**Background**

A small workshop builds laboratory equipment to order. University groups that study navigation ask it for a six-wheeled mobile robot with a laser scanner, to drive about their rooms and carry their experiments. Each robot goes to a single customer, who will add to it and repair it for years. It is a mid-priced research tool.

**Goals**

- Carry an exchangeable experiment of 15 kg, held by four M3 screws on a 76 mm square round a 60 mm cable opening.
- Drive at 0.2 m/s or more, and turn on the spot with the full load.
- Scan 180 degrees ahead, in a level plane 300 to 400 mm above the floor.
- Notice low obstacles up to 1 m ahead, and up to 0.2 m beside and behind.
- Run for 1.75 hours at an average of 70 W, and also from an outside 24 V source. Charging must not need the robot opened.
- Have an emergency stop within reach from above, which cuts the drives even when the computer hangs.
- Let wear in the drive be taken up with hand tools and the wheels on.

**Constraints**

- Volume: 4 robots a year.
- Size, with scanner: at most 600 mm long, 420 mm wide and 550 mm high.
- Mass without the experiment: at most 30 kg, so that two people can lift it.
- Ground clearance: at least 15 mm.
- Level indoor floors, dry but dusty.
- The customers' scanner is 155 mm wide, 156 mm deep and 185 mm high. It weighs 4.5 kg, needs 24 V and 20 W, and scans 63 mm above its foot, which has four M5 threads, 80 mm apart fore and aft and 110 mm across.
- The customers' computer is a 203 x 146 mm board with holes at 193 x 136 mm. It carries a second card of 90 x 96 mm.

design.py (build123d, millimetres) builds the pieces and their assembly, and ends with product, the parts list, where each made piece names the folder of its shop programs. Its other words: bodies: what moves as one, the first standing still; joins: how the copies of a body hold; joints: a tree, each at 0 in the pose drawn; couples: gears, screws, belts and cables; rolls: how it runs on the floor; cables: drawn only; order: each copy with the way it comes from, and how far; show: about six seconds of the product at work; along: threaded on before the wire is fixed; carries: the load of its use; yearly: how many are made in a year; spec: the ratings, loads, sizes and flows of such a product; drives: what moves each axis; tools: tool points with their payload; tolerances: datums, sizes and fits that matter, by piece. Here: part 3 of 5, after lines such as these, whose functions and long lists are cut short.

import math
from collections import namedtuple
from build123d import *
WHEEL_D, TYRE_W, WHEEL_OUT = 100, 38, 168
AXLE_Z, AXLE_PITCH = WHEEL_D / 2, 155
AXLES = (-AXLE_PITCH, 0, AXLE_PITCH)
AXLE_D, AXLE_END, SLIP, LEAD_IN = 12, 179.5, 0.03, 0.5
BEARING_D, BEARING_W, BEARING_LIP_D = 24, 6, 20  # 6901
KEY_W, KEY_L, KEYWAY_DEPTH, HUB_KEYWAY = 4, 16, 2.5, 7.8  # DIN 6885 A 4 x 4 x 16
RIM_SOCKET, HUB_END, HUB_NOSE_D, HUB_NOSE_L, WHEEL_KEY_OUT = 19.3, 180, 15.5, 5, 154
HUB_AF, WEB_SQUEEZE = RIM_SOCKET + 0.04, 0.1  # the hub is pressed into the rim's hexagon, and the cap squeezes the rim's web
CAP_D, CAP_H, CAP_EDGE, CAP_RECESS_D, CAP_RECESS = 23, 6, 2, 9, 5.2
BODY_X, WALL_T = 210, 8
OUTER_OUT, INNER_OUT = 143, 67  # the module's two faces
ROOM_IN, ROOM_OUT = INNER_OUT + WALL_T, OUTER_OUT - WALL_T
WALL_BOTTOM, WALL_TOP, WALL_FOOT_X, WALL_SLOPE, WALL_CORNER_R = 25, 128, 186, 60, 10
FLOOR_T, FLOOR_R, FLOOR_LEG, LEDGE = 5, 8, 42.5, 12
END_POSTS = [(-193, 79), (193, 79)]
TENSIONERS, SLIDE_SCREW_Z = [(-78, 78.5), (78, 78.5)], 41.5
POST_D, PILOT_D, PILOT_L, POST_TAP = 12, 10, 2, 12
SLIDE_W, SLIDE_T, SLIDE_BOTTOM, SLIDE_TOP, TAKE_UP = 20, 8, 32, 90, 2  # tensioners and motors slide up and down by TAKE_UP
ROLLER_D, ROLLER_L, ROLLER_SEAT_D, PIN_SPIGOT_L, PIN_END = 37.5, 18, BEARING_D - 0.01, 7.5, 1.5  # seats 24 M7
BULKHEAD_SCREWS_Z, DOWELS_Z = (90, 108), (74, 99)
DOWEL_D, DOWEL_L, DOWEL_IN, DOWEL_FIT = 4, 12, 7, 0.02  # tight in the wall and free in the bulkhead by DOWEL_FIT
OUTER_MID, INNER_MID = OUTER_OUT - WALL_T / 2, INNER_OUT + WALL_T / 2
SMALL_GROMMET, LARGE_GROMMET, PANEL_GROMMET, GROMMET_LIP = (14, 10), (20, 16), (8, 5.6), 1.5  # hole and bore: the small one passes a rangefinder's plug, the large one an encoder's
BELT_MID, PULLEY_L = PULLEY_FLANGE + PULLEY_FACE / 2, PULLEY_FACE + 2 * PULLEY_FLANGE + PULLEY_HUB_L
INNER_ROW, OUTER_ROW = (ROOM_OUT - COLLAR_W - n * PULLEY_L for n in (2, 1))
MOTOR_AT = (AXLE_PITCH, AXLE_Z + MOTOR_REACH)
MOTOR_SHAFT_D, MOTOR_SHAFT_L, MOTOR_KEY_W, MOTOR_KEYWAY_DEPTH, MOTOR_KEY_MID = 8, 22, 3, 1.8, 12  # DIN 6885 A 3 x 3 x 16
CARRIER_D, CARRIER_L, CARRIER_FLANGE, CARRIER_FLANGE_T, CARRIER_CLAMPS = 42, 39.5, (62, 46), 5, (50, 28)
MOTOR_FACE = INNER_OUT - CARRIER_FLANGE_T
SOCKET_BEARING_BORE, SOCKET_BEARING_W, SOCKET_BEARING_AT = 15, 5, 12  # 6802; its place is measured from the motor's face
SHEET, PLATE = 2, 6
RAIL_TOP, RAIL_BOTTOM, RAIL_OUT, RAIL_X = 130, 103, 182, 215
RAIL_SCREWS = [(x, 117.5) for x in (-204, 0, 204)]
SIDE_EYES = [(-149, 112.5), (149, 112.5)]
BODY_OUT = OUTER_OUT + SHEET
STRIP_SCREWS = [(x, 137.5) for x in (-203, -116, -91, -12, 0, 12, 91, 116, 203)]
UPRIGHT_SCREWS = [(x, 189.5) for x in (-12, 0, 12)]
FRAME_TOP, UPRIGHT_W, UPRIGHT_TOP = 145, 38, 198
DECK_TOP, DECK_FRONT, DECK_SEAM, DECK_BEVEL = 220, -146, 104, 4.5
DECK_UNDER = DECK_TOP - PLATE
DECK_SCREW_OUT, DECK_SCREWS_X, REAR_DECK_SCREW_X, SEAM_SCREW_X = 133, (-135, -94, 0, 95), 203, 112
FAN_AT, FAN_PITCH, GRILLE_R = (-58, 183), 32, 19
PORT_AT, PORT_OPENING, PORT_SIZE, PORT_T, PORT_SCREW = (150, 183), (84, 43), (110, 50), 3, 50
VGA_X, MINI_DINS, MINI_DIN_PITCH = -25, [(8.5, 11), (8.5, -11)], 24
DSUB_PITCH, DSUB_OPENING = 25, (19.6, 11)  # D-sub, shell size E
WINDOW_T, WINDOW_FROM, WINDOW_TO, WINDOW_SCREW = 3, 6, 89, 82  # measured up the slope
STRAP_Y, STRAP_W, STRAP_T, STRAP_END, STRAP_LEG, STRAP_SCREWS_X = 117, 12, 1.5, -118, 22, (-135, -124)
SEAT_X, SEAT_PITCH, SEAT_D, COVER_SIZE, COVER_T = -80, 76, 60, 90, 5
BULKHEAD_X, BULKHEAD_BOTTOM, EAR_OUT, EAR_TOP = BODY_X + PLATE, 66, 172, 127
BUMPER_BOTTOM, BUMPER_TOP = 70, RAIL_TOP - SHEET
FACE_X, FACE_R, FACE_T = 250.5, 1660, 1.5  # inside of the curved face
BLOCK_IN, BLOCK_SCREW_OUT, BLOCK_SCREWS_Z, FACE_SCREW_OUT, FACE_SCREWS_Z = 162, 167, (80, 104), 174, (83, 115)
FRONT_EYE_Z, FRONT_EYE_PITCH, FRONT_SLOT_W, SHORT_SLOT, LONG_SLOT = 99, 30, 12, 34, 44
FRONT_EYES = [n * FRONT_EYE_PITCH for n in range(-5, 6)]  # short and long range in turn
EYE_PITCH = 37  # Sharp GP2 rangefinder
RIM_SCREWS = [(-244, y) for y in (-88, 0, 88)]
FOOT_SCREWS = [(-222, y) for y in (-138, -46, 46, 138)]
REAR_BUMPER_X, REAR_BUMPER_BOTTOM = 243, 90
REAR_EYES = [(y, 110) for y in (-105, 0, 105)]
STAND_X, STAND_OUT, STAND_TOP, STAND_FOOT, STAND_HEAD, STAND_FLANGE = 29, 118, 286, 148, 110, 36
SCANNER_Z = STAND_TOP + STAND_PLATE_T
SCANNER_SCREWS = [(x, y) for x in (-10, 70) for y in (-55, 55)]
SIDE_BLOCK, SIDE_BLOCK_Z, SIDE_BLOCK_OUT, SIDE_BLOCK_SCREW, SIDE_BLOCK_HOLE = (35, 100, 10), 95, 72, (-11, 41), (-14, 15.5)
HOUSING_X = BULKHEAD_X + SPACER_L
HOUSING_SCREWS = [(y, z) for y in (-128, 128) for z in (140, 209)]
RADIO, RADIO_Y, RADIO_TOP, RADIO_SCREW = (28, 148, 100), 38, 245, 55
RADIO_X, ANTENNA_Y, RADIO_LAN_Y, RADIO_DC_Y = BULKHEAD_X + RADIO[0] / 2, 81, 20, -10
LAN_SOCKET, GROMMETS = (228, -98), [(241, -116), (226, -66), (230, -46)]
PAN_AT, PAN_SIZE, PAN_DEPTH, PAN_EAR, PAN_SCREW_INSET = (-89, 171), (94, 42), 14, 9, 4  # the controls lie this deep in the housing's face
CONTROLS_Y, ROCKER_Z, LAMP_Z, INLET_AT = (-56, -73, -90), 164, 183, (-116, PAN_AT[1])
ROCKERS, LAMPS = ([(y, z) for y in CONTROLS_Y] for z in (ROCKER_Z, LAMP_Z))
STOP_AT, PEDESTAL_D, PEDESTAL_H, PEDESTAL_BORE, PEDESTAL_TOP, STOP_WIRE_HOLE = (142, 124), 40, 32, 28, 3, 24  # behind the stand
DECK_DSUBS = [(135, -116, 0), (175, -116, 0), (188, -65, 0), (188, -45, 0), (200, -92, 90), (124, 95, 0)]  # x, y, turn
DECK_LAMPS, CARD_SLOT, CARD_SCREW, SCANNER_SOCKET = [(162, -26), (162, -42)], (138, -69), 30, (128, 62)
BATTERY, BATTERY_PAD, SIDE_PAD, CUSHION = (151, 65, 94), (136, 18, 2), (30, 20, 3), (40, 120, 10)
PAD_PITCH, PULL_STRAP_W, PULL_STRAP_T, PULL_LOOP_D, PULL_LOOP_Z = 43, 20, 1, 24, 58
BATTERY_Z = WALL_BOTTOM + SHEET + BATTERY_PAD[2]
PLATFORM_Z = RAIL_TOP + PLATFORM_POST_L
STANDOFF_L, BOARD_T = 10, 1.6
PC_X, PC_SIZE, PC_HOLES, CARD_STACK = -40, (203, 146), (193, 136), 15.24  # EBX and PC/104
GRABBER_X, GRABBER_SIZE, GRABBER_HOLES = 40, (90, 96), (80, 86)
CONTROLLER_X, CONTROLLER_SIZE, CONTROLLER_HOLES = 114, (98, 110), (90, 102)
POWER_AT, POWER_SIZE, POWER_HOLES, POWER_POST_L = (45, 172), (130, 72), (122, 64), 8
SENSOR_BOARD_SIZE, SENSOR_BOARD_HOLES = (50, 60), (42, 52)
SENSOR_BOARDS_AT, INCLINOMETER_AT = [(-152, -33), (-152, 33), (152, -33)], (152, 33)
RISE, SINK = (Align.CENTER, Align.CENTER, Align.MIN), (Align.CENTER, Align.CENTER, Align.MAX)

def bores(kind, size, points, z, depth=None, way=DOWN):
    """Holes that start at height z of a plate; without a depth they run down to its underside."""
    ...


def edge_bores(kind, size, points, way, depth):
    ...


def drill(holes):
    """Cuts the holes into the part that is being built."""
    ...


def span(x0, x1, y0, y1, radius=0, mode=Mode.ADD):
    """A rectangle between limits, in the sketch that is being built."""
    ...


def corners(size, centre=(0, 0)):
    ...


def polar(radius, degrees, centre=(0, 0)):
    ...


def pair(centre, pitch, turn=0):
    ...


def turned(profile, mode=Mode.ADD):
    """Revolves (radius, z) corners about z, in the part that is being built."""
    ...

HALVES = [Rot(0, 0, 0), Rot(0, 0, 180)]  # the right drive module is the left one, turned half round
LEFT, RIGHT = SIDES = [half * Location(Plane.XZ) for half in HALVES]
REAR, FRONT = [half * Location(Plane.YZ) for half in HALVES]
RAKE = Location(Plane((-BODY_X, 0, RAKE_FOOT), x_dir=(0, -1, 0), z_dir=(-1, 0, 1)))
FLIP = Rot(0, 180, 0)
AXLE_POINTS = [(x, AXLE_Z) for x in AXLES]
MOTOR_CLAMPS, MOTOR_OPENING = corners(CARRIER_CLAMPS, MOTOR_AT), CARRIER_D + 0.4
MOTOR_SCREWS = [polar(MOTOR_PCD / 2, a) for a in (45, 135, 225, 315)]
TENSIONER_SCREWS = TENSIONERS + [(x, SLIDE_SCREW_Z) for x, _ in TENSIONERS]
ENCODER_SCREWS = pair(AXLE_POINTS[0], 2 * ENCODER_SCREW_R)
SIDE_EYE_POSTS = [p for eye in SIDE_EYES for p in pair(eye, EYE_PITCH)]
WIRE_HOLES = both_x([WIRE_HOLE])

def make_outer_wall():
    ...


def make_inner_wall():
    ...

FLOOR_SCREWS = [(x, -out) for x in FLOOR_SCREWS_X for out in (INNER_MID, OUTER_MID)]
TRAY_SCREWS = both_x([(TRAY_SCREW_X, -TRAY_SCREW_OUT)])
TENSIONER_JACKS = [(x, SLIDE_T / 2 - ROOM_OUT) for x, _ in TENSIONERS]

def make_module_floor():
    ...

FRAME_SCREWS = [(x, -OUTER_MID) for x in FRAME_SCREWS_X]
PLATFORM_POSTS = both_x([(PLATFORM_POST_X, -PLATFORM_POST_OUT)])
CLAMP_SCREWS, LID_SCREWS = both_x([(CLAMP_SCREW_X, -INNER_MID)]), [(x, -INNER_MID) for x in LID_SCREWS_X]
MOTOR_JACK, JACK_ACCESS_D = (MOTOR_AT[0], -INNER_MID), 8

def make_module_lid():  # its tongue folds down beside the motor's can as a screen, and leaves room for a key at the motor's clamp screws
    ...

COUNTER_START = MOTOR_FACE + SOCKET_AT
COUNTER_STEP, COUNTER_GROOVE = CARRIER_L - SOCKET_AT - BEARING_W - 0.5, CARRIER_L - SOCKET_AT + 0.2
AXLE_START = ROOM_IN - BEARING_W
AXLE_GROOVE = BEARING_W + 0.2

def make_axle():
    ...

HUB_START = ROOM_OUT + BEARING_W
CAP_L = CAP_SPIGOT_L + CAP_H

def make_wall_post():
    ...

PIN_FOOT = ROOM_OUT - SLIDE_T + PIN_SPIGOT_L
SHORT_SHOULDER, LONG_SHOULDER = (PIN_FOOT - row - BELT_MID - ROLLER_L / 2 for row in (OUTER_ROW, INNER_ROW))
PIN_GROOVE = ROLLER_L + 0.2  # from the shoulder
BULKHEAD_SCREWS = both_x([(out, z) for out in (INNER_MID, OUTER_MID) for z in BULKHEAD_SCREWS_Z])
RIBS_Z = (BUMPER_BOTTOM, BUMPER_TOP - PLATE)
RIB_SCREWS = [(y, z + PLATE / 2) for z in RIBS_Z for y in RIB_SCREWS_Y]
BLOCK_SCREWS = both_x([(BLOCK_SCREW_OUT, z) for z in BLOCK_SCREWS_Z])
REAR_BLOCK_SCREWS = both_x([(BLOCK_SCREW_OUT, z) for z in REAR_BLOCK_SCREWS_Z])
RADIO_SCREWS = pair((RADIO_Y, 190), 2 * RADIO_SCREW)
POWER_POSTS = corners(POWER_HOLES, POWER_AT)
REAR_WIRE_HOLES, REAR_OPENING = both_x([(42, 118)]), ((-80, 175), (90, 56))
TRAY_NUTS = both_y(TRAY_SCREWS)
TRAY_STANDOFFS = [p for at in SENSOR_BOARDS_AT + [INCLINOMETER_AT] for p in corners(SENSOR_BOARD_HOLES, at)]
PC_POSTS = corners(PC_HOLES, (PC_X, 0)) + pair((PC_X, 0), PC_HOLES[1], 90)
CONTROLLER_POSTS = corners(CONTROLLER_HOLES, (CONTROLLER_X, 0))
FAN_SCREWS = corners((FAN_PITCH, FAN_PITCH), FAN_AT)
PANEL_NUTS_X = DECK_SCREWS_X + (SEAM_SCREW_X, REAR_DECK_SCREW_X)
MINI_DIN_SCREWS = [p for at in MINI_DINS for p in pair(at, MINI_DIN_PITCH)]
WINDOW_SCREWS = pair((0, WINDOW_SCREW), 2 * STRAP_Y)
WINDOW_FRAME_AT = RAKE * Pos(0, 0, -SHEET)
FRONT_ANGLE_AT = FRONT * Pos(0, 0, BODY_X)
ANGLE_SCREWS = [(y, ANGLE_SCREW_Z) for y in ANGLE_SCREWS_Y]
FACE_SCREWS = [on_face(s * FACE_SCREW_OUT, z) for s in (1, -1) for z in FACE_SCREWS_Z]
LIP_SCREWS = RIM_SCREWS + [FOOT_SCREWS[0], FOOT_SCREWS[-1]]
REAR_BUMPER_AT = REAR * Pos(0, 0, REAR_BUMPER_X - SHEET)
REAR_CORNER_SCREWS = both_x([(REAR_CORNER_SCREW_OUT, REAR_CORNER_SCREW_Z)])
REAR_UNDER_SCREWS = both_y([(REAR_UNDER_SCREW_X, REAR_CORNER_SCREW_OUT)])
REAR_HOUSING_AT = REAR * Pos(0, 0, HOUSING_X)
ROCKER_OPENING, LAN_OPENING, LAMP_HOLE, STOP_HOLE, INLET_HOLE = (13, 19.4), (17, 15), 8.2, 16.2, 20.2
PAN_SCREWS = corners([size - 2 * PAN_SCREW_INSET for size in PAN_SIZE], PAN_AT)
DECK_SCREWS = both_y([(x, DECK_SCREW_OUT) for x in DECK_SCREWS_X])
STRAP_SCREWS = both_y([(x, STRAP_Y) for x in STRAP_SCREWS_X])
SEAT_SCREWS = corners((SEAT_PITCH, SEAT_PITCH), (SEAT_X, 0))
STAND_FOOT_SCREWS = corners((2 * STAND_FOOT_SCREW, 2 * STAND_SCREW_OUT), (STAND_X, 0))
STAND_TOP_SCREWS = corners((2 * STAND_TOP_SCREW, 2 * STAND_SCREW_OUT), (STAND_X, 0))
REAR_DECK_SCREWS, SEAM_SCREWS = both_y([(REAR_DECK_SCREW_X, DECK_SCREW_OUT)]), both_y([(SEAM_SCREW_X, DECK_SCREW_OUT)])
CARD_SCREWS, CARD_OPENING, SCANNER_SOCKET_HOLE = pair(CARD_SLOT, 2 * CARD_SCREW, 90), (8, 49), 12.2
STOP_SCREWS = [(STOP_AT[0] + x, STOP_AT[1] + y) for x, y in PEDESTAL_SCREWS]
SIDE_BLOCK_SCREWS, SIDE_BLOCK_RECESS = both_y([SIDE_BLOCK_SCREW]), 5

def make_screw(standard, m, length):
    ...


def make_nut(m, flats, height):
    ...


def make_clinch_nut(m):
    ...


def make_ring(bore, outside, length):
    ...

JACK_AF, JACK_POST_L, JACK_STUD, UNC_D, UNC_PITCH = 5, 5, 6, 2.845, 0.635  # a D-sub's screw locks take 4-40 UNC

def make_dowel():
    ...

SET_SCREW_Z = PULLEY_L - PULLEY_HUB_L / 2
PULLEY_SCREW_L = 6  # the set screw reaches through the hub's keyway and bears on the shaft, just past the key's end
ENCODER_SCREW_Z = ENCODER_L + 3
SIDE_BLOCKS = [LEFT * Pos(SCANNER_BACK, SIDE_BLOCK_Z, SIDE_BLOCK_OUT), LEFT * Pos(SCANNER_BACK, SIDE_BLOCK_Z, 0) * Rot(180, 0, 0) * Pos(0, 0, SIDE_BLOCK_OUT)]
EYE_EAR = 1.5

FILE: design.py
def make_pull_strap():  # it runs under the battery, and has a finger loop at each end
    end, loops = BATTERY[0] / 2, pair((0, PULL_LOOP_Z), BATTERY[0] + PULL_LOOP_D + 0.2)
    with BuildPart() as strap:
        with BuildSketch(Plane.XZ):
            span(-end - PULL_STRAP_T, end + PULL_STRAP_T, -PULL_STRAP_T, PULL_LOOP_Z)
            span(-end, end, 0, BATTERY[2], mode=Mode.SUBTRACT)
            with Locations(*loops):
                Circle(PULL_LOOP_D / 2)
                Circle(PULL_LOOP_D / 2 - PULL_STRAP_T, mode=Mode.SUBTRACT)
        extrude(amount=PULL_STRAP_W / 2, both=True)
    return strap.part


FUSE_SIZE = (26, 12, 11)


def make_fuse_holder():
    with BuildPart() as holder:
        Box(*FUSE_SIZE, align=RISE)
        fillet(holder.edges().group_by(Axis.Z)[-1], 1.5)
    return holder.part


GRABBER_POSTS = corners(GRABBER_HOLES, (GRABBER_X, 0))
PC_HEADERS, PC_HEADER = [(x, y) for y in (-64, 64) for x in (50, -45)], (56, 8, 9)


def make_pc():
    with BuildPart() as pc:
        Box(*PC_SIZE, BOARD_T, align=RISE)
        with Locations((0, 0, BOARD_T)):
            with Locations((-58, 12)):
                Box(50, 50, 4, align=RISE)
                with GridLocations(1, 6, 1, 9):
                    Box(50, 1.6, 24, align=RISE)  # the processor's heat sink
            with Locations((-50, -36)):
                Box(68, 8, 26, align=RISE)  # memory
            with Locations((GRABBER_X, 36)):
                Box(68, 10, CARD_STACK, align=RISE)  # PC/104 bus
            with Locations((GRABBER_X, -8)):
                Box(43, 37, 6, align=RISE)  # flash card
            with Locations(*PC_HEADERS):
                Box(*PC_HEADER, align=RISE)  # headers for power, network, serial lines, monitor and keyboard
            with Locations(*GRABBER_POSTS):
                Cylinder(2.6, CARD_STACK, align=RISE)
        drill(bores("plain", 3.2, [(x - PC_X, y) for x, y in PC_POSTS], BOARD_T) + bores("tap", 3, GRABBER_POSTS, BOARD_T + CARD_STACK, 8))
    return pc.part


def make_frame_grabber():
    with BuildPart() as card:
        Box(*GRABBER_SIZE, BOARD_T, align=RISE)
        with Locations((0, 0, BOARD_T)):
            Box(28, 28, 3, align=RISE)
            with Locations((0, 36), (0, -38)):
                Box(60, 10, 9, align=RISE)
        drill(bores("plain", 3.2, corners(GRABBER_HOLES), BOARD_T))
    return card.part


FAN_SIZE, FAN_T = 40, 10


def make_fan_frame():
    with BuildPart() as frame:
        with BuildSketch():
            RectangleRounded(FAN_SIZE, FAN_SIZE, 3.4)
            Circle(GRILLE_R - 0.3, mode=Mode.SUBTRACT)
        extrude(amount=FAN_T)
        Cylinder(10.5, 2, align=RISE)
        with PolarLocations(14.5, 3, 30):
            Box(10, 3.8, 2, align=RISE)
        drill(bores("plain", 3.5, corners((FAN_PITCH, FAN_PITCH)), FAN_T))
    return frame.part


def make_fan_rotor():
    with BuildPart() as rotor:
        with Locations((0, 0, 2.2)):
            Cylinder(10.5, FAN_T - 2.7, align=RISE)
        with Locations(*[Rot(0, 0, 360 / 7 * k) * Pos(13.6, 0, 6) * Rot(35, 0, 0) for k in range(7)]):
            Box(8, 9, 0.9)
    return rotor.part


DSUB_FLANGE, DSUB_H = 1, 6


def d_shape(inset=0):
    with BuildSketch(Plane.XY.offset(DSUB_FLANGE)) as shape:
        Trapezoid(17.6 - 2 * inset, 8.4 - 2 * inset, 80)
        fillet(shape.vertices(), 2.2 - inset)
    return shape.sketch


def make_dsub_shell():
    with BuildPart() as shell:
        with BuildSketch():
            RectangleRounded(30.8, 12.5, 1.5)
        extrude(amount=DSUB_FLANGE)
        extrude(d_shape(), amount=DSUB_H)
        extrude(d_shape(0.6), amount=DSUB_H, mode=Mode.SUBTRACT)
        with BuildSketch():
            RectangleRounded(DSUB_OPENING[0] - 0.8, DSUB_OPENING[1] - 0.8, 1.5)
        extrude(amount=-7)
        with Locations((0, 0, -7)):
            Box(13, 4, 4, align=SINK)  # solder cups
        drill(bores("plain", 3.2, pair((0, 0), DSUB_PITCH), DSUB_FLANGE))
    return shell.part


def make_dsub_insert(rows):
    with BuildPart() as insert:
        extrude(d_shape(0.6), amount=DSUB_H)
        drill(bores("plain", 1.1, [(2.4 * (k - (count - 1) / 2), y) for y, count in rows for k in range(count)], DSUB_FLANGE + DSUB_H, 4))
    return insert.part


DSUB_PLUG_TOP = 44


def make_dsub_plug():
    with BuildPart() as plug:
        extrude(d_shape(-0.5), amount=DSUB_H + 0.2)
        extrude(d_shape(), amount=DSUB_H, mode=Mode.SUBTRACT)
        with BuildSketch(Plane.XZ) as hood:
            low = DSUB_FLANGE + DSUB_H
            Polygon((-16, low), (16, low), (16, 20), (9, 22), (7, DSUB_PLUG_TOP), (-7, DSUB_PLUG_TOP), (-9, 22), (-16, 20), align=None)
            fillet(hood.vertices(), 1)
        extrude(amount=7.5, both=True)
        with Locations(*[(x, y, low) for x, y in pair((0, 0), DSUB_PITCH)]):
            Cylinder(UNC_D / 2, 4.5, align=SINK)  # locking screws
    return plug.part


MINI_DIN_TAPS = bores("tap", 2.5, pair((0, 0), MINI_DIN_PITCH), 0, 5)


def make_mini_din():
    with BuildPart() as socket:
        with BuildSketch():
            SlotOverall(MINI_DIN_PITCH + 7, 8)
            Circle(7.5)
        extrude(amount=-5)
        Cylinder(6.5, 14, align=SINK)
        Cylinder(5.6, PORT_T + 0.5, align=RISE)
        with BuildSketch(Plane.XY.offset(PORT_T + 0.5)):
            Circle(4.9)
            Circle(4.1, mode=Mode.SUBTRACT)
            Rectangle(1.5, 2.4)
            with PolarLocations(2.8, 6):
                Circle(0.5)
        extrude(amount=-6, mode=Mode.SUBTRACT)
        drill(MINI_DIN_TAPS)
    return socket.part


def make_card_slot():
    with BuildPart() as slot:
        with BuildSketch():
            RectangleRounded(CARD_OPENING[0] + 4, 2 * CARD_SCREW + 8, 2)
        extrude(amount=-8)
        with BuildSketch():
            RectangleRounded(CARD_OPENING[0] - 0.6, CARD_OPENING[1] - 0.6, 1)
        extrude(amount=PLATE + 0.5)
        with Locations((0, 0, PLATE + 0.5)):
            Box(4, 43.5, 12, align=SINK, mode=Mode.SUBTRACT)
        drill(bores("tap", 3, pair((0, 0), 2 * CARD_SCREW, 90), 0, 8))
    return slot.part


LAN_PLUG, LAN_DEPTH, LAN_BOOT = (11.7, 8), 12, 33


def lan_cavity():
    """An RJ45 socket below z = 0, with the notch that takes the plug's latch."""
    Box(LAN_PLUG[0] + 0.2, LAN_PLUG[1] + 0.2, LAN_DEPTH, align=SINK, mode=Mode.SUBTRACT)
    with Locations((0, LAN_PLUG[1] / 2, -3)):
        Box(6, 2.4, 6, align=SINK, mode=Mode.SUBTRACT)


def make_lan_plug():
    with BuildPart() as plug:
        Box(*LAN_PLUG, LAN_DEPTH, align=SINK)
        Box(*LAN_PLUG, 2, align=RISE)
        with BuildSketch(Plane.YZ):
            Polygon((LAN_PLUG[1] / 2, -3.1), (LAN_PLUG[1] / 2 + 0.6, -3.1), (LAN_PLUG[1] / 2, -8), align=None)  # latch
        extrude(amount=2.5, both=True)
        with BuildSketch(Plane.XY.offset(2)):
            RectangleRounded(14, 11.5, 2)
        extrude(amount=13)
        with Locations((0, 0, 15)):
            Cone(5, 3.4, LAN_BOOT - 15, align=RISE)
        for k in range(5):
            with BuildSketch(Plane.XY.offset(16.5 + 3.2 * k)):
                RectangleRounded(13.4 - 0.7 * k, 11 - 0.4 * k, 3)
            extrude(amount=1.7)
    return plug.part


def snap_wedges(width, depth):
    """The catches on both x sides of a panel part that snaps into 2 mm sheet."""
    with BuildSketch(Plane.XZ) as wedges:
        for s in (-1, 1):
            Polygon((s * width / 2, -SHEET), (s * (width / 2 + 0.7), -SHEET), (s * width / 2, -depth), align=None)
    extrude(wedges.sketch, amount=3, both=True)


def make_lan_socket():
    with BuildPart() as socket:
        Box(LAN_OPENING[0] + 2, LAN_OPENING[1] + 2, 1, align=RISE)
        Box(LAN_OPENING[0] - 0.3, LAN_OPENING[1] - 0.3, 22, align=SINK)
        snap_wedges(LAN_OPENING[0] - 0.3, 9)
        with Locations((0, 0, 1)):
            lan_cavity()
    return socket.part


SMA_D, SMA_PITCH, SMA_NUT, SMA_L = 6.35, 0.706, 3, 9  # SMA jack, 1/4-36 UNS
RADIO_TAPS = edge_bores("tap", 4, [(-RADIO[0] / 2, y - RADIO_Y, z - RADIO_TOP) for y, z in RADIO_SCREWS], (1, 0, 0), 12)


def make_radio():
    """It stands on edge, its sockets on top at z = 0."""
    with BuildPart() as radio:
        Box(*RADIO, align=SINK)
        fillet(radio.edges(), 5)
        with Locations((-RADIO[0] / 2, 0, -14)):
            with Locations(*pair((0, 0), RADIO[1] - 26, 90)):
                Box(1.2, 7, 7, mode=Mode.SUBTRACT)  # sockets for its feet
        with Locations(*[(x, y, -13) for x, y in pair((5, 0), RADIO[1], 90)]):
            Box(3, 3, 8, mode=Mode.SUBTRACT)  # slots in its ends
        with BuildSketch():  # the seam round the panel of its sockets
            RectangleRounded(RADIO[0] - 11, RADIO[1] - 12, 2)
            RectangleRounded(RADIO[0] - 12, RADIO[1] - 13, 1.5, mode=Mode.SUBTRACT)
        extrude(amount=-0.6, mode=Mode.SUBTRACT)
        with Locations((0, RADIO_LAN_Y - RADIO_Y, 0)):
            lan_cavity()
        drill(bores("plain", 5.5, [(0, RADIO_DC_Y - RADIO_Y)], 0, 9) + bores("plain", SMA_D, [(0, ANTENNA_Y - RADIO_Y)], 0, SMA_L))
        drill(RADIO_TAPS)
    return radio.part


def make_antenna_contact():
    with BuildPart() as jack:
        Cylinder(SMA_D / 2, 2 * SMA_L)
        with BuildSketch():
            RegularPolygon(4, 6, major_radius=False)
        extrude(amount=SMA_NUT)
    return jack.part


def make_antenna():
    with BuildPart() as antenna:
        turned([(SMA_D / 2, 0), (5.6, 0), (6, 1), (6, 8), (5.7, 8.4), (6.2, 9), (6.2, 22), (5.6, 22.4), (6.2, 23), (6.2, 112), (5.6, 126), (3.4, 150), (3, 199), (1.8, 201), (0, 201), (0, SMA_L - SMA_NUT), (SMA_D / 2, SMA_L - SMA_NUT)])
        with Locations((0, -6, 24)):
            Box(4, 5, 9, align=RISE, mode=Mode.SUBTRACT)  # the knuckle's slot
    return antenna.part


def make_dc_plug():
    with BuildPart() as plug:
        turned([(0, -9), (2.75, -9), (2.75, 0), (4.8, 0), (4.8, 10), (3.5, 13), (0, 13)])
        with Locations(Plane((0, 0, 8), z_dir=(0, -1, 0))):
            Cylinder(3, 10, align=RISE)
    return plug.part


def make_grommet(size, wall, split=False):
    r, bore, rim = size[0] / 2, size[1] / 2, size[0] / 2 + GROMMET_LIP
    with BuildPart() as grommet:
        turned([(bore, GROMMET_LIP), (rim - 0.7, GROMMET_LIP), (rim, 0.8), (rim, 0), (r, 0), (r, -wall), (rim, -wall), (rim, -wall - 0.8), (rim - 0.7, -wall - GROMMET_LIP), (bore, -wall - GROMMET_LIP)])
        if split:
            Box(2 * rim, 0.2, 4 * wall, align=(Align.MIN, Align.CENTER, Align.CENTER), mode=Mode.SUBTRACT)
    return grommet.part


RADIO_LEAD_D, TIE_W, TIE_T, TIE_HEAD = 3, 2.5, 1, (5, 4.7, 3.6)


def make_cable_tie():  # drawn tight on the radio's lead, which runs along y, it stops against the grommet
    r = RADIO_LEAD_D / 2
    with BuildPart() as tie:
        with Locations((-r - TIE_T / 2, 0, -r - TIE_HEAD[2] / 2)):
            Box(*TIE_HEAD)
            fillet(tie.edges().filter_by(Axis.Z), TIE_HEAD[0] / 5)
            fillet(tie.faces().sort_by(Axis.Z)[0].edges(), TIE_T / 3)
            Box(2 * TIE_T, TIE_W + 0.6, TIE_HEAD[2], mode=Mode.SUBTRACT)
            Box(TIE_T, TIE_W, TIE_HEAD[2])  # the tail, cut flush
        with BuildSketch(Plane.XZ):
            for reach, mode in ((r + TIE_T, Mode.ADD), (r, Mode.SUBTRACT)):
                Circle(reach, mode=mode)
                span(-reach, 0, -reach, 0, mode=mode)
        extrude(amount=TIE_W / 2, both=True)
    return tie.part


ROCKER_DEPTH, ROCKER_TAG_L, ROCKER_TAGS = 12.5, 7.5, (0, 7, -7)


def make_rocker_switch(tags):
    with BuildPart() as switch:
        Box(15, 21, 2, align=RISE)
        Box(ROCKER_OPENING[0] - 0.3, ROCKER_OPENING[1] - 0.3, ROCKER_DEPTH, align=SINK)
        snap_wedges(ROCKER_OPENING[0] - 0.3, 8)
        with BuildSketch(Plane.YZ):
            Polygon((-8, 2), (8, 2), (8, 5), (0, 2.6), (-8, 2.3), align=None)
        extrude(amount=5, both=True)
        with Locations(*[(0, y, -ROCKER_DEPTH) for y in ROCKER_TAGS[:tags]]):
            Box(4.8, 0.8, ROCKER_TAG_L, align=SINK)
    return switch.part


Barrel = namedtuple("Barrel", "d bezel height length tag_pitch tag_length nut_flats nut_height")
BARRELS = {"lamp": Barrel(8, 11, 1.5, 18, 4, 5, 11, 3), "socket": Barrel(12, 17, 2, 18, 6, 5, 14, 2.5)}
POWER_PLUG_D, POWER_PLUG_DEPTH, POWER_PLUG_ELBOW, POWER_PLUG_BOOT = 8, 12, 17, 18


def make_barrel(kind):
    """A round panel part with a bezel in front and two solder tags behind."""
    d, bezel, height, length, tag_pitch, tag_length, *_ = BARRELS[kind]
    with BuildPart() as barrel:
        turned([(0, -length), (d / 2, -length), (d / 2, 0), (bezel / 2, 0), (bezel / 2, height - 0.5), (bezel / 2 - 0.5, height), (0, height)])
        with Locations(*[(x, y, -length) for x, y in pair((0, 0), tag_pitch)]):
            Box(0.6, 2.5, tag_length, align=SINK)
        with Locations((0, 0, height)):
            if kind == "socket":
                Cylinder(POWER_PLUG_D / 2, POWER_PLUG_DEPTH, align=SINK, mode=Mode.SUBTRACT)
            else:
                Cylinder(0.38 * d, 1, align=RISE)
    return barrel.part


def make_panel_nut(kind):
    return make_nut(BARRELS[kind].d, BARRELS[kind].nut_flats, BARRELS[kind].nut_height)


STOP_D, STOP_COLLAR, STOP_THREAD_L, STOP_NUT_H = 16, (20, 5), 9.5, 4  # emergency stop button for a 16 mm hole
STOP_HEAD, STOP_RISE, STOP_STEM_D, STOP_TRAVEL = (30, 14), 27, 13.1, 4
STOP_DEPTH, STOP_BLOCK, STOP_TAB, STOP_TAB_PITCH, STOP_ARROW_R = 28, (8.8, 17.8), (2.8, 0.5, 6), 13.3, 5.7


def make_stop_button_body():
    with BuildPart() as body:
        Cylinder(STOP_COLLAR[0] / 2, STOP_COLLAR[1], align=RISE)
        fillet(body.edges().group_by(Axis.Z)[-1], 1.2)
        Cylinder(STOP_D / 2, STOP_THREAD_L, align=SINK)
        with Locations((0, 0, STOP_COLLAR[1])):
            Cylinder(STOP_STEM_D / 2 + 0.15, STOP_TRAVEL + 1, align=SINK, mode=Mode.SUBTRACT)
    return body.part


def make_stop_button_head():
    d, height = STOP_HEAD
    with BuildPart() as head:
        with Locations((0, 0, STOP_RISE)):
            Cylinder(d / 2, height, align=SINK)
        fillet(head.edges().group_by(Axis.Z)[-1], height / 2)
        fillet(head.edges().group_by(Axis.Z)[0], 1.5)
        with Locations((0, 0, STOP_TRAVEL)):
            Cylinder(STOP_STEM_D / 2, STOP_RISE - height, align=RISE)
        with BuildSketch(Plane.XY.offset(STOP_RISE)):  # arrows show the way to release it
            for a in (0, 120, 240):
                SlotArc(Edge.make_three_point_arc(*[polar(STOP_ARROW_R, a + swept) for swept in (0, 30, 60)]), 1)
                with Locations(polar(STOP_ARROW_R, a)):
                    RegularPolygon(2.1, 3, rotation=a + 30)
        extrude(amount=-0.7, mode=Mode.SUBTRACT)
    return head.part


def make_stop_button_nut():
    with BuildPart() as nut:
        with BuildSketch(Plane.XY.offset(-SHEET)):
            Circle(STOP_COLLAR[0] / 2)
            Circle(STOP_D / 2, mode=Mode.SUBTRACT)
            with PolarLocations(STOP_COLLAR[0] / 2, 12):
                Circle(1, mode=Mode.SUBTRACT)
        extrude(amount=-STOP_NUT_H)
    return nut.part


def make_stop_button_contacts():
    with BuildPart() as contacts:
        with BuildSketch(Plane.XY.offset(-STOP_THREAD_L)):
            RectangleRounded(STOP_COLLAR[0], STOP_COLLAR[0], 2)
        extrude(amount=-6)
        with Locations(*[(x, y, -STOP_THREAD_L) for x, y in pair((0, 0), STOP_BLOCK[0])]):
            Box(STOP_BLOCK[0] - 0.3, STOP_BLOCK[1], STOP_DEPTH - STOP_THREAD_L, align=SINK)
        with Locations(*[(x, y, -STOP_DEPTH) for x, y in corners((STOP_BLOCK[0], STOP_TAB_PITCH))]):
            Box(*STOP_TAB, align=SINK)
    return contacts.part


INLET_D, INLET_FRONT, INLET_BACK, INLET_CUP, INLET_NUT = 20, 13, 8.5, 5, (23, 2)  # GX20
INLET_PINS = [polar(5.5, a) for a in (45, 135, 225, 315)]  # plus and minus of the charger, then of the outside supply


def make_supply_inlet():  # its flange lies behind the panel
    r, bore = INLET_D / 2, 8.5
    with BuildPart() as inlet:
        turned([(0, -INLET_BACK), (r, -INLET_BACK), (r, -2.5), (r + 2, -2.5), (r + 2, 0), (r, 0), (r, INLET_FRONT - 0.4), (r - 0.4, INLET_FRONT), (bore, INLET_FRONT), (bore, 1), (0, 1)])
        with Locations((0, bore, 1)):
            Box(2.2, 1.2, INLET_FRONT, align=RISE, mode=Mode.SUBTRACT)  # for the plug's key
        with Locations(*[(x, y, -INLET_BACK - INLET_CUP) for x, y in INLET_PINS]):
            Cylinder(1, INLET_CUP + INLET_BACK + INLET_FRONT - 2, align=RISE)
    return inlet.part


def make_power_plug():
    with BuildPart() as plug:
        turned([(0, -POWER_PLUG_DEPTH), (POWER_PLUG_D / 2, -POWER_PLUG_DEPTH), (POWER_PLUG_D / 2, 0), (5, 0), (5, POWER_PLUG_ELBOW), (0, POWER_PLUG_ELBOW)])
        with Locations(Plane((0, 0, POWER_PLUG_ELBOW), z_dir=(1, 0, 0))):
            Cylinder(6, 20)
            Cylinder(3.5, POWER_PLUG_BOOT, align=RISE)
    return plug.part


# ======== Where each copy stands

def on(frames, points, z, turn=Location()):
    return [frame * Pos(x, y, z) * turn for frame in frames for x, y in points]


def within(frames, places):
    return [frame * place for frame in frames for place in places]


ROBOT, ORIGIN, QUARTER = [Location()], [(0, 0)], Rot(0, 0, 90)
RADIAL = Rot(0, 90, 0)
AXLE_FRAMES = on(SIDES, AXLE_POINTS, 0)
PULLEY_ROWS = [(0, OUTER_ROW), (1, OUTER_ROW), (1, INNER_ROW), (2, INNER_ROW)]  # axle and row, in the order of fitting
AXLE_PULLEYS = [Pos(AXLES[n], AXLE_Z, row) for n, row in PULLEY_ROWS]
DRIVE_PULLEY, MOTOR_PULLEY = Pos(*AXLE_POINTS[2], OUTER_ROW), Pos(*MOTOR_AT, OUTER_ROW)
PULLEYS = within(SIDES, [*AXLE_PULLEYS, DRIVE_PULLEY, MOTOR_PULLEY])
KEY_SEAT = Pos(AXLE_D / 2 - KEYWAY_DEPTH, 0, 0) * RADIAL
MOTORS = on(SIDES, [MOTOR_AT], MOTOR_FACE)
COUNTERSHAFTS = on(SIDES, [MOTOR_AT], COUNTER_START)
ENCODERS = on(SIDES, AXLE_POINTS[:1], ROOM_IN)
ROLLERS = within(SIDES, [Pos(*at, PIN_FOOT - shoulder) * FLIP for at, shoulder in zip(TENSIONERS, (SHORT_SHOULDER, LONG_SHOULDER))])
WHEELS = [frame * Pos(0, 0, WHEEL_OUT) * Rot(0, 0, 0 if n % 3 == 1 else 60) for n, frame in enumerate(AXLE_FRAMES)]
TRAY_TOP = WALL_BOTTOM + STANDOFF_L
BOARDS_Z = PLATFORM_Z + STANDOFF_L
SENSOR_BOARDS = [Pos(x, y, TRAY_TOP) * Rot(0, 0, 180 * (x > 0)) for x, y in SENSOR_BOARDS_AT]
CONTROLLER = Pos(CONTROLLER_X, 0, BOARDS_Z)
POWER_BOARD = REAR * Pos(*POWER_AT, BODY_X - POWER_POST_L) * FLIP
PC = Pos(PC_X, 0, BOARDS_Z)
SIDE_EYE_POST_L = 20
FRONT_RANGEFINDERS = [FRONT * Pos(y, FRONT_EYE_Z, BULKHEAD_X) * Rot(0, 0, 90 if y > 0 else -90) for y in FRONT_EYES]
SIDE_RANGEFINDERS = on(SIDES, SIDE_EYES, OUTER_OUT + SIDE_EYE_POST_L)
REAR_RANGEFINDERS = on([REAR], REAR_EYES, BULKHEAD_X)
ON_PANELS = lambda points, z, turn=Location(): on([LEFT], points, z, turn) + on([RIGHT], [(-x, y) for x, y in points], z, turn)
PORT_PLATE, HATCH_PANE = ON_PANELS([PORT_AT], OUTER_OUT - PORT_T)
VGA = PORT_PLATE * Pos(VGA_X, 0, PORT_T) * QUARTER
FANS = ON_PANELS([FAN_AT], OUTER_OUT, FLIP)
DSUBS = [Pos(x, y, DECK_TOP) * Rot(0, 0, turn) for x, y, turn in DECK_DSUBS]
SCANNER = Pos(0, 0, SCANNER_Z)
RADIO_AT = Pos(RADIO_X, RADIO_Y, RADIO_TOP)
HOUSING_FACE = HOUSING_X + SHEET
PAN_FACE = HOUSING_FACE - PAN_DEPTH
REAR_LAMPS, TOP_LAMPS = on([REAR], LAMPS, PAN_FACE), on(ROBOT, DECK_LAMPS, DECK_TOP)
STOP, INLET = Pos(*STOP_AT, DECK_TOP + PEDESTAL_H) * Rot(0, 0, -90), REAR * Pos(*INLET_AT, PAN_FACE - SHEET)
POWER_SOCKET = Pos(*SCANNER_SOCKET, DECK_TOP)
BATTERIES = on(ROBOT, pair((0, 0), BATTERY[1], 90), BATTERY_Z)
FUSE = Pos(148, 92, PLATFORM_Z + SHEET)  # on the platform, in the open when the rear deck is off
WASHER_T, WIDE_WASHER_T = 0.8, 1  # M4 and M5
behind = lambda places, panel: [place * Pos(0, 0, -panel) * FLIP for place in places]

AT = {
    # Drive modules
    "Outer wall": on(SIDES, ORIGIN, OUTER_OUT, FLIP),
    "Inner wall": on(SIDES, ORIGIN, INNER_OUT),
    "Module floor": on(HALVES, ORIGIN, WALL_BOTTOM - FLOOR_T),
    "Module lid": on(HALVES, ORIGIN, WALL_TOP),
    "Outer wall grommet": on(SIDES, WIRE_HOLES, OUTER_OUT),
    "Inner wall grommet": on(SIDES, WIRE_HOLES, ROOM_IN),
    "Lid nut": on(HALVES, PLATFORM_POSTS, WALL_TOP, FLIP),
    "Wall post": on(SIDES, END_POSTS, ROOM_IN - PILOT_L),
    "Dowel": [half * frame * Pos(y, z, BODY_X - DOWEL_IN) for half in HALVES for frame, y in ((FRONT, OUTER_MID), (REAR, -OUTER_MID)) for z in DOWELS_Z],
    "Bearing outer ring": on(SIDES, AXLE_POINTS, ROOM_OUT + BEARING_W, FLIP) + on(SIDES, AXLE_POINTS, AXLE_START),
    "Axle": on(SIDES, AXLE_POINTS, AXLE_START),
    "Axle circlip": on(SIDES, AXLE_POINTS, AXLE_START + AXLE_GROOVE + 0.05),
    "Pulley key": within(PULLEYS, [Pos(0, 0, PULLEY_L / 2) * KEY_SEAT]),
    "Wheel key": within(AXLE_FRAMES, [Pos(0, 0, WHEEL_KEY_OUT) * KEY_SEAT]),
    "Axle pulley": within(SIDES, AXLE_PULLEYS),
    "Drive pulley": within(SIDES, [DRIVE_PULLEY]),
    "Motor pulley": within(SIDES, [MOTOR_PULLEY]),
    "Pulley set screw": within(PULLEYS, [Pos((AXLE_D - SLIP) / 2 + PULLEY_SCREW_L, 0, SET_SCREW_Z) * RADIAL]),
    "Axle belt": within(SIDES, [Pos(0, AXLE_Z, OUTER_ROW + BELT_MID) * FLIP, Pos(0, AXLE_Z, INNER_ROW + BELT_MID)]),

    "Motor belt": within(SIDES, [DRIVE_PULLEY * Pos(0, 0, BELT_MID)]),
    "Motor carrier": MOTORS,
    "Gearmotor gearbox": MOTORS,
    "Gearmotor can": MOTORS,
    "Gearmotor shaft": MOTORS,
    "Motor key": within(MOTORS, [Pos(MOTOR_SHAFT_D / 2 - MOTOR_KEYWAY_DEPTH, 0, MOTOR_KEY_MID) * RADIAL]),
    "Motor clamp washer": on(SIDES, MOTOR_CLAMPS, MOTOR_FACE, FLIP),
    "Countershaft": COUNTERSHAFTS,
    "Countershaft circlip": within(COUNTERSHAFTS, [Pos(0, 0, COUNTER_GROOVE + 0.05)]),
    **{f"Socket bearing {ring} ring": on(MOTORS, ORIGIN, SOCKET_BEARING_AT) for ring in ("outer", "inner")},
    **{f"Pulley bearing {ring} ring": on(MOTORS, ORIGIN, CARRIER_L - BEARING_W) for ring in ("outer", "inner")},
    "Encoder housing": ENCODERS,
    "Encoder disc": ENCODERS,
    "Encoder set screw": within(ENCODERS, [Pos(0, (AXLE_D - SLIP) / 2 + 5, ENCODER_SCREW_Z) * Rot(-90, 0, 0)]),
    "Tensioner slide": on(SIDES, [(x, 0) for x, _ in TENSIONERS], ROOM_OUT - SLIDE_T),
    "Short tensioner pin": on(SIDES, TENSIONERS[:1], PIN_FOOT, FLIP),
    "Long tensioner pin": on(SIDES, TENSIONERS[1:], PIN_FOOT, FLIP),
    "Tensioner roller": ROLLERS,
    **{f"Roller bearing {ring} ring": within(ROLLERS, [Pos(0, 0, 0), Pos(0, 0, ROLLER_L - BEARING_W)]) for ring in ("outer", "inner")},
    "Tensioner circlip": within(ROLLERS, [Pos(0, 0, PIN_GROOVE + 0.05)]),
    "Tensioner washer": on(SIDES, TENSIONER_SCREWS, OUTER_OUT),
    "Tensioner jack screw": on(HALVES, TENSIONER_JACKS, WALL_BOTTOM - FLOOR_T, FLIP),
    "Wheel hub": on(SIDES, AXLE_POINTS, HUB_START),
    "Tyre": WHEELS,
    "Rim": WHEELS,
    "Hub cap": on(SIDES, AXLE_POINTS, HUB_END + WEB_SQUEEZE),
    # Frame
    "Frame side": on(SIDES, ORIGIN, ROOM_OUT),
    "Front bulkhead": on([FRONT], ORIGIN, BODY_X),
    "Rear bulkhead": on([REAR], ORIGIN, BODY_X),
    "Bulkhead grommet": on([REAR], REAR_WIRE_HOLES, BULKHEAD_X),
    "Belly tray": on(ROBOT, ORIGIN, WALL_BOTTOM),
    "Tray nut": on(ROBOT, TRAY_NUTS, WALL_BOTTOM + SHEET),
    "Tray standoff": on(ROBOT, TRAY_STANDOFFS, WALL_BOTTOM),
    "Battery pad": on(BATTERIES, pair((0, 0), PAD_PITCH, 90), -BATTERY_PAD[2]),
    "Battery side pad": on(SIDES, [(0, BATTERY_Z + 0.6 * BATTERY[2])], INNER_OUT, FLIP),
    "Battery": BATTERIES,
    "Battery strap": BATTERIES,
    "Battery cushion": on(ROBOT, ORIGIN, RAIL_TOP - CUSHION[2]),
    "Battery clamp": on(ROBOT, ORIGIN, RAIL_TOP),
    "Battery fuse": [FUSE],
    "Platform post": on(HALVES, PLATFORM_POSTS, RAIL_TOP),
    "Platform": on(ROBOT, ORIGIN, PLATFORM_Z),
    "Platform standoff": on(ROBOT, PC_POSTS + CONTROLLER_POSTS, PLATFORM_Z),
    # Electronics
    "PC board": [PC],
    "Frame grabber": [PC * Pos(GRABBER_X, 0, BOARD_T + CARD_STACK)],
    "Controller board": [CONTROLLER],
    "Power board post": on([REAR], POWER_POSTS, BODY_X, FLIP),
    "Power board": [POWER_BOARD],
    "Sensor board": SENSOR_BOARDS,
    "Inclinometer": on(ROBOT, [INCLINOMETER_AT], TRAY_TOP),
    "Short rangefinder": FRONT_RANGEFINDERS[::2] + REAR_RANGEFINDERS + SIDE_RANGEFINDERS,
    "Long rangefinder": FRONT_RANGEFINDERS[1::2],
    "Rangefinder post": on(SIDES, SIDE_EYE_POSTS, OUTER_OUT),
    # Sides
    "Rail post": on(SIDES, RAIL_SCREWS, OUTER_OUT),
    "Side rail": on(SIDES, ORIGIN, RAIL_OUT - SHEET),
    "Side strip": on([LEFT], ORIGIN, BODY_OUT) + on([LEFT], ORIGIN, -BODY_OUT - SHEET),
    "Side washer": [place for side in SIDES for place in on([side], STRIP_SCREWS, BODY_OUT + SHEET) + on([side], UPRIGHT_SCREWS, BODY_OUT)],
    "Left panel": on([LEFT], ORIGIN, OUTER_OUT),
    "Right panel": on([RIGHT], ORIGIN, OUTER_OUT),
    "Panel nut": [Pos(x, s * DECK_SCREW_OUT, DECK_UNDER - SHEET) * FLIP for s in (-1, 1) for x in PANEL_NUTS_X],
    "Fan frame": FANS,
    "Fan rotor": FANS,
    "Fan nut": ON_PANELS(FAN_SCREWS, OUTER_OUT - FAN_T, FLIP),
    "Port plate": [PORT_PLATE],
    "Monitor socket shell": [VGA],
    "Monitor socket insert": [VGA],
    "Mini-DIN socket": on([PORT_PLATE], MINI_DINS, 0),
    "Hatch pane": [HATCH_PANE],
    "Hatch frame": [HATCH_PANE * Pos(0, 0, PORT_T + SHEET)],
    # Front
    "Bumper rib": [Pos(0, 0, z) for z in RIBS_Z],
    "Left bumper block": [Pos(0, 0, BUMPER_BOTTOM)],
    "Right bumper block": [Pos(0, 0, BUMPER_BOTTOM)],
    "Bumper face": ROBOT,
    "Bumper top": [Pos(0, 0, BUMPER_TOP)],
    "Bumper lip": [Pos(0, 0, BUMPER_BOTTOM - SHEET)],
    "Front angle": [FRONT_ANGLE_AT],
    "Window frame": [WINDOW_FRAME_AT],
    "Window frame nut": on([FRONT], ANGLE_SCREWS, BODY_X - SHEET, FLIP),
    "Window nut": on([RAKE], WINDOW_SCREWS, -SHEET, FLIP),
    "Window": [RAKE],
    "Window strap": on(ROBOT, pair((0, 0), 2 * STRAP_Y, 90), DECK_TOP),
    # Rear
    "Left rear block": on([LEFT], ORIGIN, BLOCK_IN),
    "Right rear block": on([RIGHT], ORIGIN, BLOCK_IN),
    "Rear bumper": [REAR_BUMPER_AT],
    "Housing post": on([REAR], HOUSING_SCREWS, BULKHEAD_X),
    "Rear housing": [REAR_HOUSING_AT],
    "Pan standoff": on([REAR], PAN_SCREWS, HOUSING_FACE, FLIP),
    "Control pan": on([REAR], ORIGIN, PAN_FACE - SHEET),
    "Main switch": on([REAR], ROCKERS[:1], PAN_FACE),
    "Rocker switch": on([REAR], ROCKERS[1:], PAN_FACE),
    "Indicator lamp": REAR_LAMPS + TOP_LAMPS,
    "Lamp nut": behind(REAR_LAMPS, SHEET) + behind(TOP_LAMPS, PLATE),
    "Supply inlet": [INLET],
    "Supply inlet nut": [INLET * Pos(0, 0, SHEET)],
    "Network socket": on(ROBOT, [LAN_SOCKET], DECK_TOP),
    "Grommet": on(ROBOT, GROMMETS, DECK_TOP),
    "Cable tie": on(ROBOT, GROMMETS[2:], DECK_TOP - SHEET - GROMMET_LIP - TIE_HEAD[1] / 2, Rot(90, 0, 0)),
    "Radio": [RADIO_AT],
    "Radio antenna contact": [Pos(RADIO_X, ANTENNA_Y, RADIO_TOP)],
    "Antenna": [Pos(RADIO_X, ANTENNA_Y, RADIO_TOP + SMA_NUT)],
    "Radio supply plug": [Pos(RADIO_X, RADIO_DC_Y, RADIO_TOP)],
    "Patch plug": [Pos(RADIO_X, RADIO_LAN_Y, RADIO_TOP), Pos(*LAN_SOCKET, DECK_TOP + 1)],
    # Deck
    "Front deck": [Pos(0, 0, DECK_UNDER)],
    "Rear deck": [Pos(0, 0, DECK_UNDER)],
    "Deck cover": [Pos(SEAT_X, 0, DECK_TOP)],
    "Serial socket shell": DSUBS,
    "Serial socket insert": DSUBS,
    "Jack post": on([VGA] + DSUBS, pair((0, 0), DSUB_PITCH), DSUB_FLANGE),
    "Card slot": [Pos(*CARD_SLOT, DECK_UNDER)],
    "Stop pedestal": [Pos(*STOP_AT, DECK_TOP)],
    **{f"Stop button {name}": [STOP] for name in ("body", "head", "contacts")},
    "Stop button nut": [STOP * Pos(0, 0, SHEET - PEDESTAL_TOP)],
    "Scanner supply socket": [POWER_SOCKET],
    "Scanner socket nut": behind([POWER_SOCKET], PLATE),
    "Scanner supply plug": [POWER_SOCKET * Pos(0, 0, BARRELS["socket"].height)],
    "Scanner data plug": DSUBS[-1:],
    # Scanner
    "Stand cheek": [LEFT * Pos(STAND_X, 0, STAND_OUT - SHEET), RIGHT * Pos(-STAND_X, 0, STAND_OUT - SHEET)],
    "Stand nut": on(ROBOT, sorted(STAND_TOP_SCREWS, key=lambda p: p[1]), STAND_TOP - SHEET, FLIP),
    "Stand plate": [Pos(0, 0, STAND_TOP)],
    "Scanner block": within([SCANNER], SIDE_BLOCKS),
    **{f"Scanner {name}": [SCANNER] for name in ("housing", "back", "window", "window screws", "lamps", "plugs", "motor", "mirror", "optics")},
}
AT["Bearing inner ring"] = AT["Bearing outer ring"]

CAP, SUNK, BUTTON, PAN = "ISO4762", "ISO10642", "ISO7380", "ISO7045"
SCREWS = {  # standard, thread, length, places
    "Tensioner screw": (CAP, 5, 16, on(SIDES, TENSIONER_SCREWS, OUTER_OUT + WIDE_WASHER_T)),
    "End post screw": (SUNK, 5, 16, on(SIDES, END_POSTS, OUTER_OUT)),
    "Inner wall screw": (SUNK, 5, 16, on(SIDES, END_POSTS, INNER_OUT, FLIP)),
    "Motor screw": (CAP, 4, 45, on(MOTORS, MOTOR_SCREWS, CARRIER_L)),
    "Motor clamp screw": (CAP, 4, 12, on(SIDES, MOTOR_CLAMPS, MOTOR_FACE - WASHER_T, FLIP)),
    "Motor jack screw": (CAP, 4, 16, on(HALVES, [MOTOR_JACK], WALL_TOP)),
    "Encoder screw": (SUNK, 3, 14, on(SIDES, ENCODER_SCREWS, INNER_OUT, FLIP)),
    "Floor screw": (SUNK, 3, 12, on(HALVES, FLOOR_SCREWS, WALL_BOTTOM - FLOOR_T, FLIP)),
    "Frame screw": (CAP, 4, 25, on(HALVES, FRAME_SCREWS, FRAME_TOP)),
    "Lid screw": (CAP, 4, 10, on(HALVES, LID_SCREWS, RAIL_TOP)),
    "Wheel screw": (CAP, 5, 16, on(SIDES, AXLE_POINTS, HUB_END + WEB_SQUEEZE + CAP_L - CAP_RECESS)),
    "Tray screw": (SUNK, 4, 10, on(HALVES, TRAY_SCREWS, WALL_BOTTOM - FLOOR_T, FLIP)),
    "Bulkhead screw": (SUNK, 4, 16, on([FRONT, REAR], BULKHEAD_SCREWS, BULKHEAD_X)),
    "Clamp screw": (CAP, 4, 12, on(HALVES, CLAMP_SCREWS, RAIL_TOP + SHEET)),
    "Platform screw": (CAP, 4, 8, on(HALVES, PLATFORM_POSTS, PLATFORM_Z + SHEET)),
    "Sensor board screw": (PAN, 3, 6, on(SENSOR_BOARDS, corners(SENSOR_BOARD_HOLES), BOARD_T) + on(ROBOT, corners(SENSOR_BOARD_HOLES, INCLINOMETER_AT), TRAY_TOP + 2)),
    "Board screw": (PAN, 3, 6, on(ROBOT, PC_POSTS + CONTROLLER_POSTS, BOARDS_Z + BOARD_T)),
    "Grabber screw": (PAN, 3, 6, on([PC], GRABBER_POSTS, 2 * BOARD_T + CARD_STACK)),
    "Power board screw": (PAN, 3, 6, on([POWER_BOARD], corners(POWER_HOLES), BOARD_T)),
    "Rangefinder screw": (PAN, 3, 6, on(FRONT_RANGEFINDERS + REAR_RANGEFINDERS + SIDE_RANGEFINDERS, pair((0, 0), EYE_PITCH), EYE_EAR)),
    "Rail screw": (BUTTON, 5, 10, on(SIDES, RAIL_SCREWS, RAIL_OUT)),
    "Strip screw": (CAP, 5, 12, on(SIDES, STRIP_SCREWS, BODY_OUT + SHEET + WIDE_WASHER_T)),
    "Upright screw": (CAP, 5, 10, on(SIDES, UPRIGHT_SCREWS, BODY_OUT + WIDE_WASHER_T)),
    "Fan screw": (SUNK, 3, 16, ON_PANELS(FAN_SCREWS, BODY_OUT)),
    "Port screw": (CAP, 3, 6, on([PORT_PLATE], pair((0, 0), 2 * PORT_SCREW), PORT_T + SHEET)),
    "Hatch screw": (CAP, 3, 8, on([HATCH_PANE], pair((0, 0), 2 * PORT_SCREW), PORT_T + 2 * SHEET)),
    "Mini-DIN screw": (PAN, 2.5, 8, on([PORT_PLATE], MINI_DIN_SCREWS, PORT_T)),
    "Rib screw": (SUNK, 3, 12, on([FRONT], RIB_SCREWS, BODY_X, FLIP)),
    "Block screw": (CAP, 4, 16, on([FRONT], BLOCK_SCREWS, BODY_X, FLIP) + on([REAR], REAR_BLOCK_SCREWS, BODY_X, FLIP)),
    "Face screw": (PAN, 3, 8, within(FACE_SCREWS, [Pos(0, 0, FACE_T)])),
    "Bumper screw": (SUNK, 3, 8, on(ROBOT, RIM_SCREWS, RAIL_TOP) + on(ROBOT, LIP_SCREWS, BUMPER_BOTTOM - SHEET, FLIP)),
    "Angle foot screw": (SUNK, 3, 10, on(ROBOT, FOOT_SCREWS, RAIL_TOP + SHEET)),
    "Angle screw": (CAP, 4, 8, on([FRONT], ANGLE_SCREWS, BODY_X + SHEET)),
    "Strap screw": (PAN, 3, 8, on(ROBOT, STRAP_SCREWS, DECK_TOP + STRAP_T)),
    "Window screw": (PAN, 3, 10, on([RAKE], WINDOW_SCREWS, WINDOW_T + STRAP_T)),
    "Rear bumper screw": (BUTTON, 4, 10, on([REAR], REAR_CORNER_SCREWS, REAR_BUMPER_X) + on(ROBOT, REAR_UNDER_SCREWS, REAR_BUMPER_BOTTOM, FLIP)),
    "Radio screw": (SUNK, 4, 16, on([REAR], RADIO_SCREWS, BODY_X, FLIP)),
    "Housing screw": (BUTTON, 5, 10, on([REAR], HOUSING_SCREWS, HOUSING_FACE)),
    "Pan screw": (PAN, 3, 8, on([REAR], PAN_SCREWS, PAN_FACE - SHEET, FLIP)),
    "Pedestal screw": (SUNK, 3, 12, on(ROBOT, STOP_SCREWS, DECK_UNDER, FLIP)),
    "Deck screw": (CAP, 4, 12, on(ROBOT, DECK_SCREWS + REAR_DECK_SCREWS, DECK_TOP)),
    "Seam screw": (SUNK, 4, 12, on(ROBOT, SEAM_SCREWS, DECK_TOP)),
    "Card slot screw": (SUNK, 3, 12, on(ROBOT, CARD_SCREWS, DECK_TOP)),
    "Cover screw": (PAN, 3, 10, on(ROBOT, SEAT_SCREWS, DECK_TOP + COVER_T)),
    "Stand foot screw": (CAP, 4, 8, on(ROBOT, STAND_FOOT_SCREWS, DECK_TOP + SHEET)),
    "Stand screw": (CAP, 4, 10, on(ROBOT, STAND_TOP_SCREWS, SCANNER_Z)),
    "Scanner screw": (CAP, 5, 10, on(ROBOT, SCANNER_SCREWS, STAND_TOP, FLIP)),
    "Scanner block screw": (CAP, 6, 14, on(AT["Scanner block"], SIDE_BLOCK_SCREWS, SIDE_BLOCK[2] - SIDE_BLOCK_RECESS)),
}
AT.update({name: screw[3] for name, screw in SCREWS.items()})

# Medium thread lock goes on the screws that turn or hold a belt's setting, and on those that clamp less than their own diameter of metal
LOCKED = ("Wheel screw", "Pulley set screw", "Encoder set screw", "Motor screw", "Motor clamp screw", "Motor jack screw", "Tensioner screw", "Tensioner jack screw", "End post screw",
          "Inner wall screw", "Lid screw", "Strip screw", "Upright screw", "Rail screw", "Housing screw", "Port screw", "Face screw", "Bumper screw", "Angle screw", "Rear bumper screw",
          "Platform screw", "Stand foot screw", "Scanner screw")


def copies(name, piece=None):
    piece = piece or make_screw(*SCREWS[name][:3])
    return [place * piece for place in AT[name]]


if __name__ == "__main__":
    assembly = Compound(children=[
        *copies("Outer wall", make_outer_wall()),  # Outer wall
        *copies("Inner wall", make_inner_wall()),  # Inner wall
        *copies("Module floor", make_module_floor()),  # Module floor
        *copies("Module lid", make_module_lid()),  # Module lid
        *copies("Lid nut", make_clinch_nut(4)),  # Lid nut
        *copies("Outer wall grommet", make_grommet(SMALL_GROMMET, WALL_T)),  # Outer wall grommet
        *copies("Inner wall grommet", make_grommet(LARGE_GROMMET, WALL_T)),  # Inner wall grommet
        *copies("Wall post", make_wall_post()),  # Wall post
        *copies("Dowel", make_dowel()),  # Dowel
        *copies("Bearing outer ring", make_ring(16.4, BEARING_D, BEARING_W)),  # Bearing outer ring
        *copies("Axle", make_axle()),  # Axle
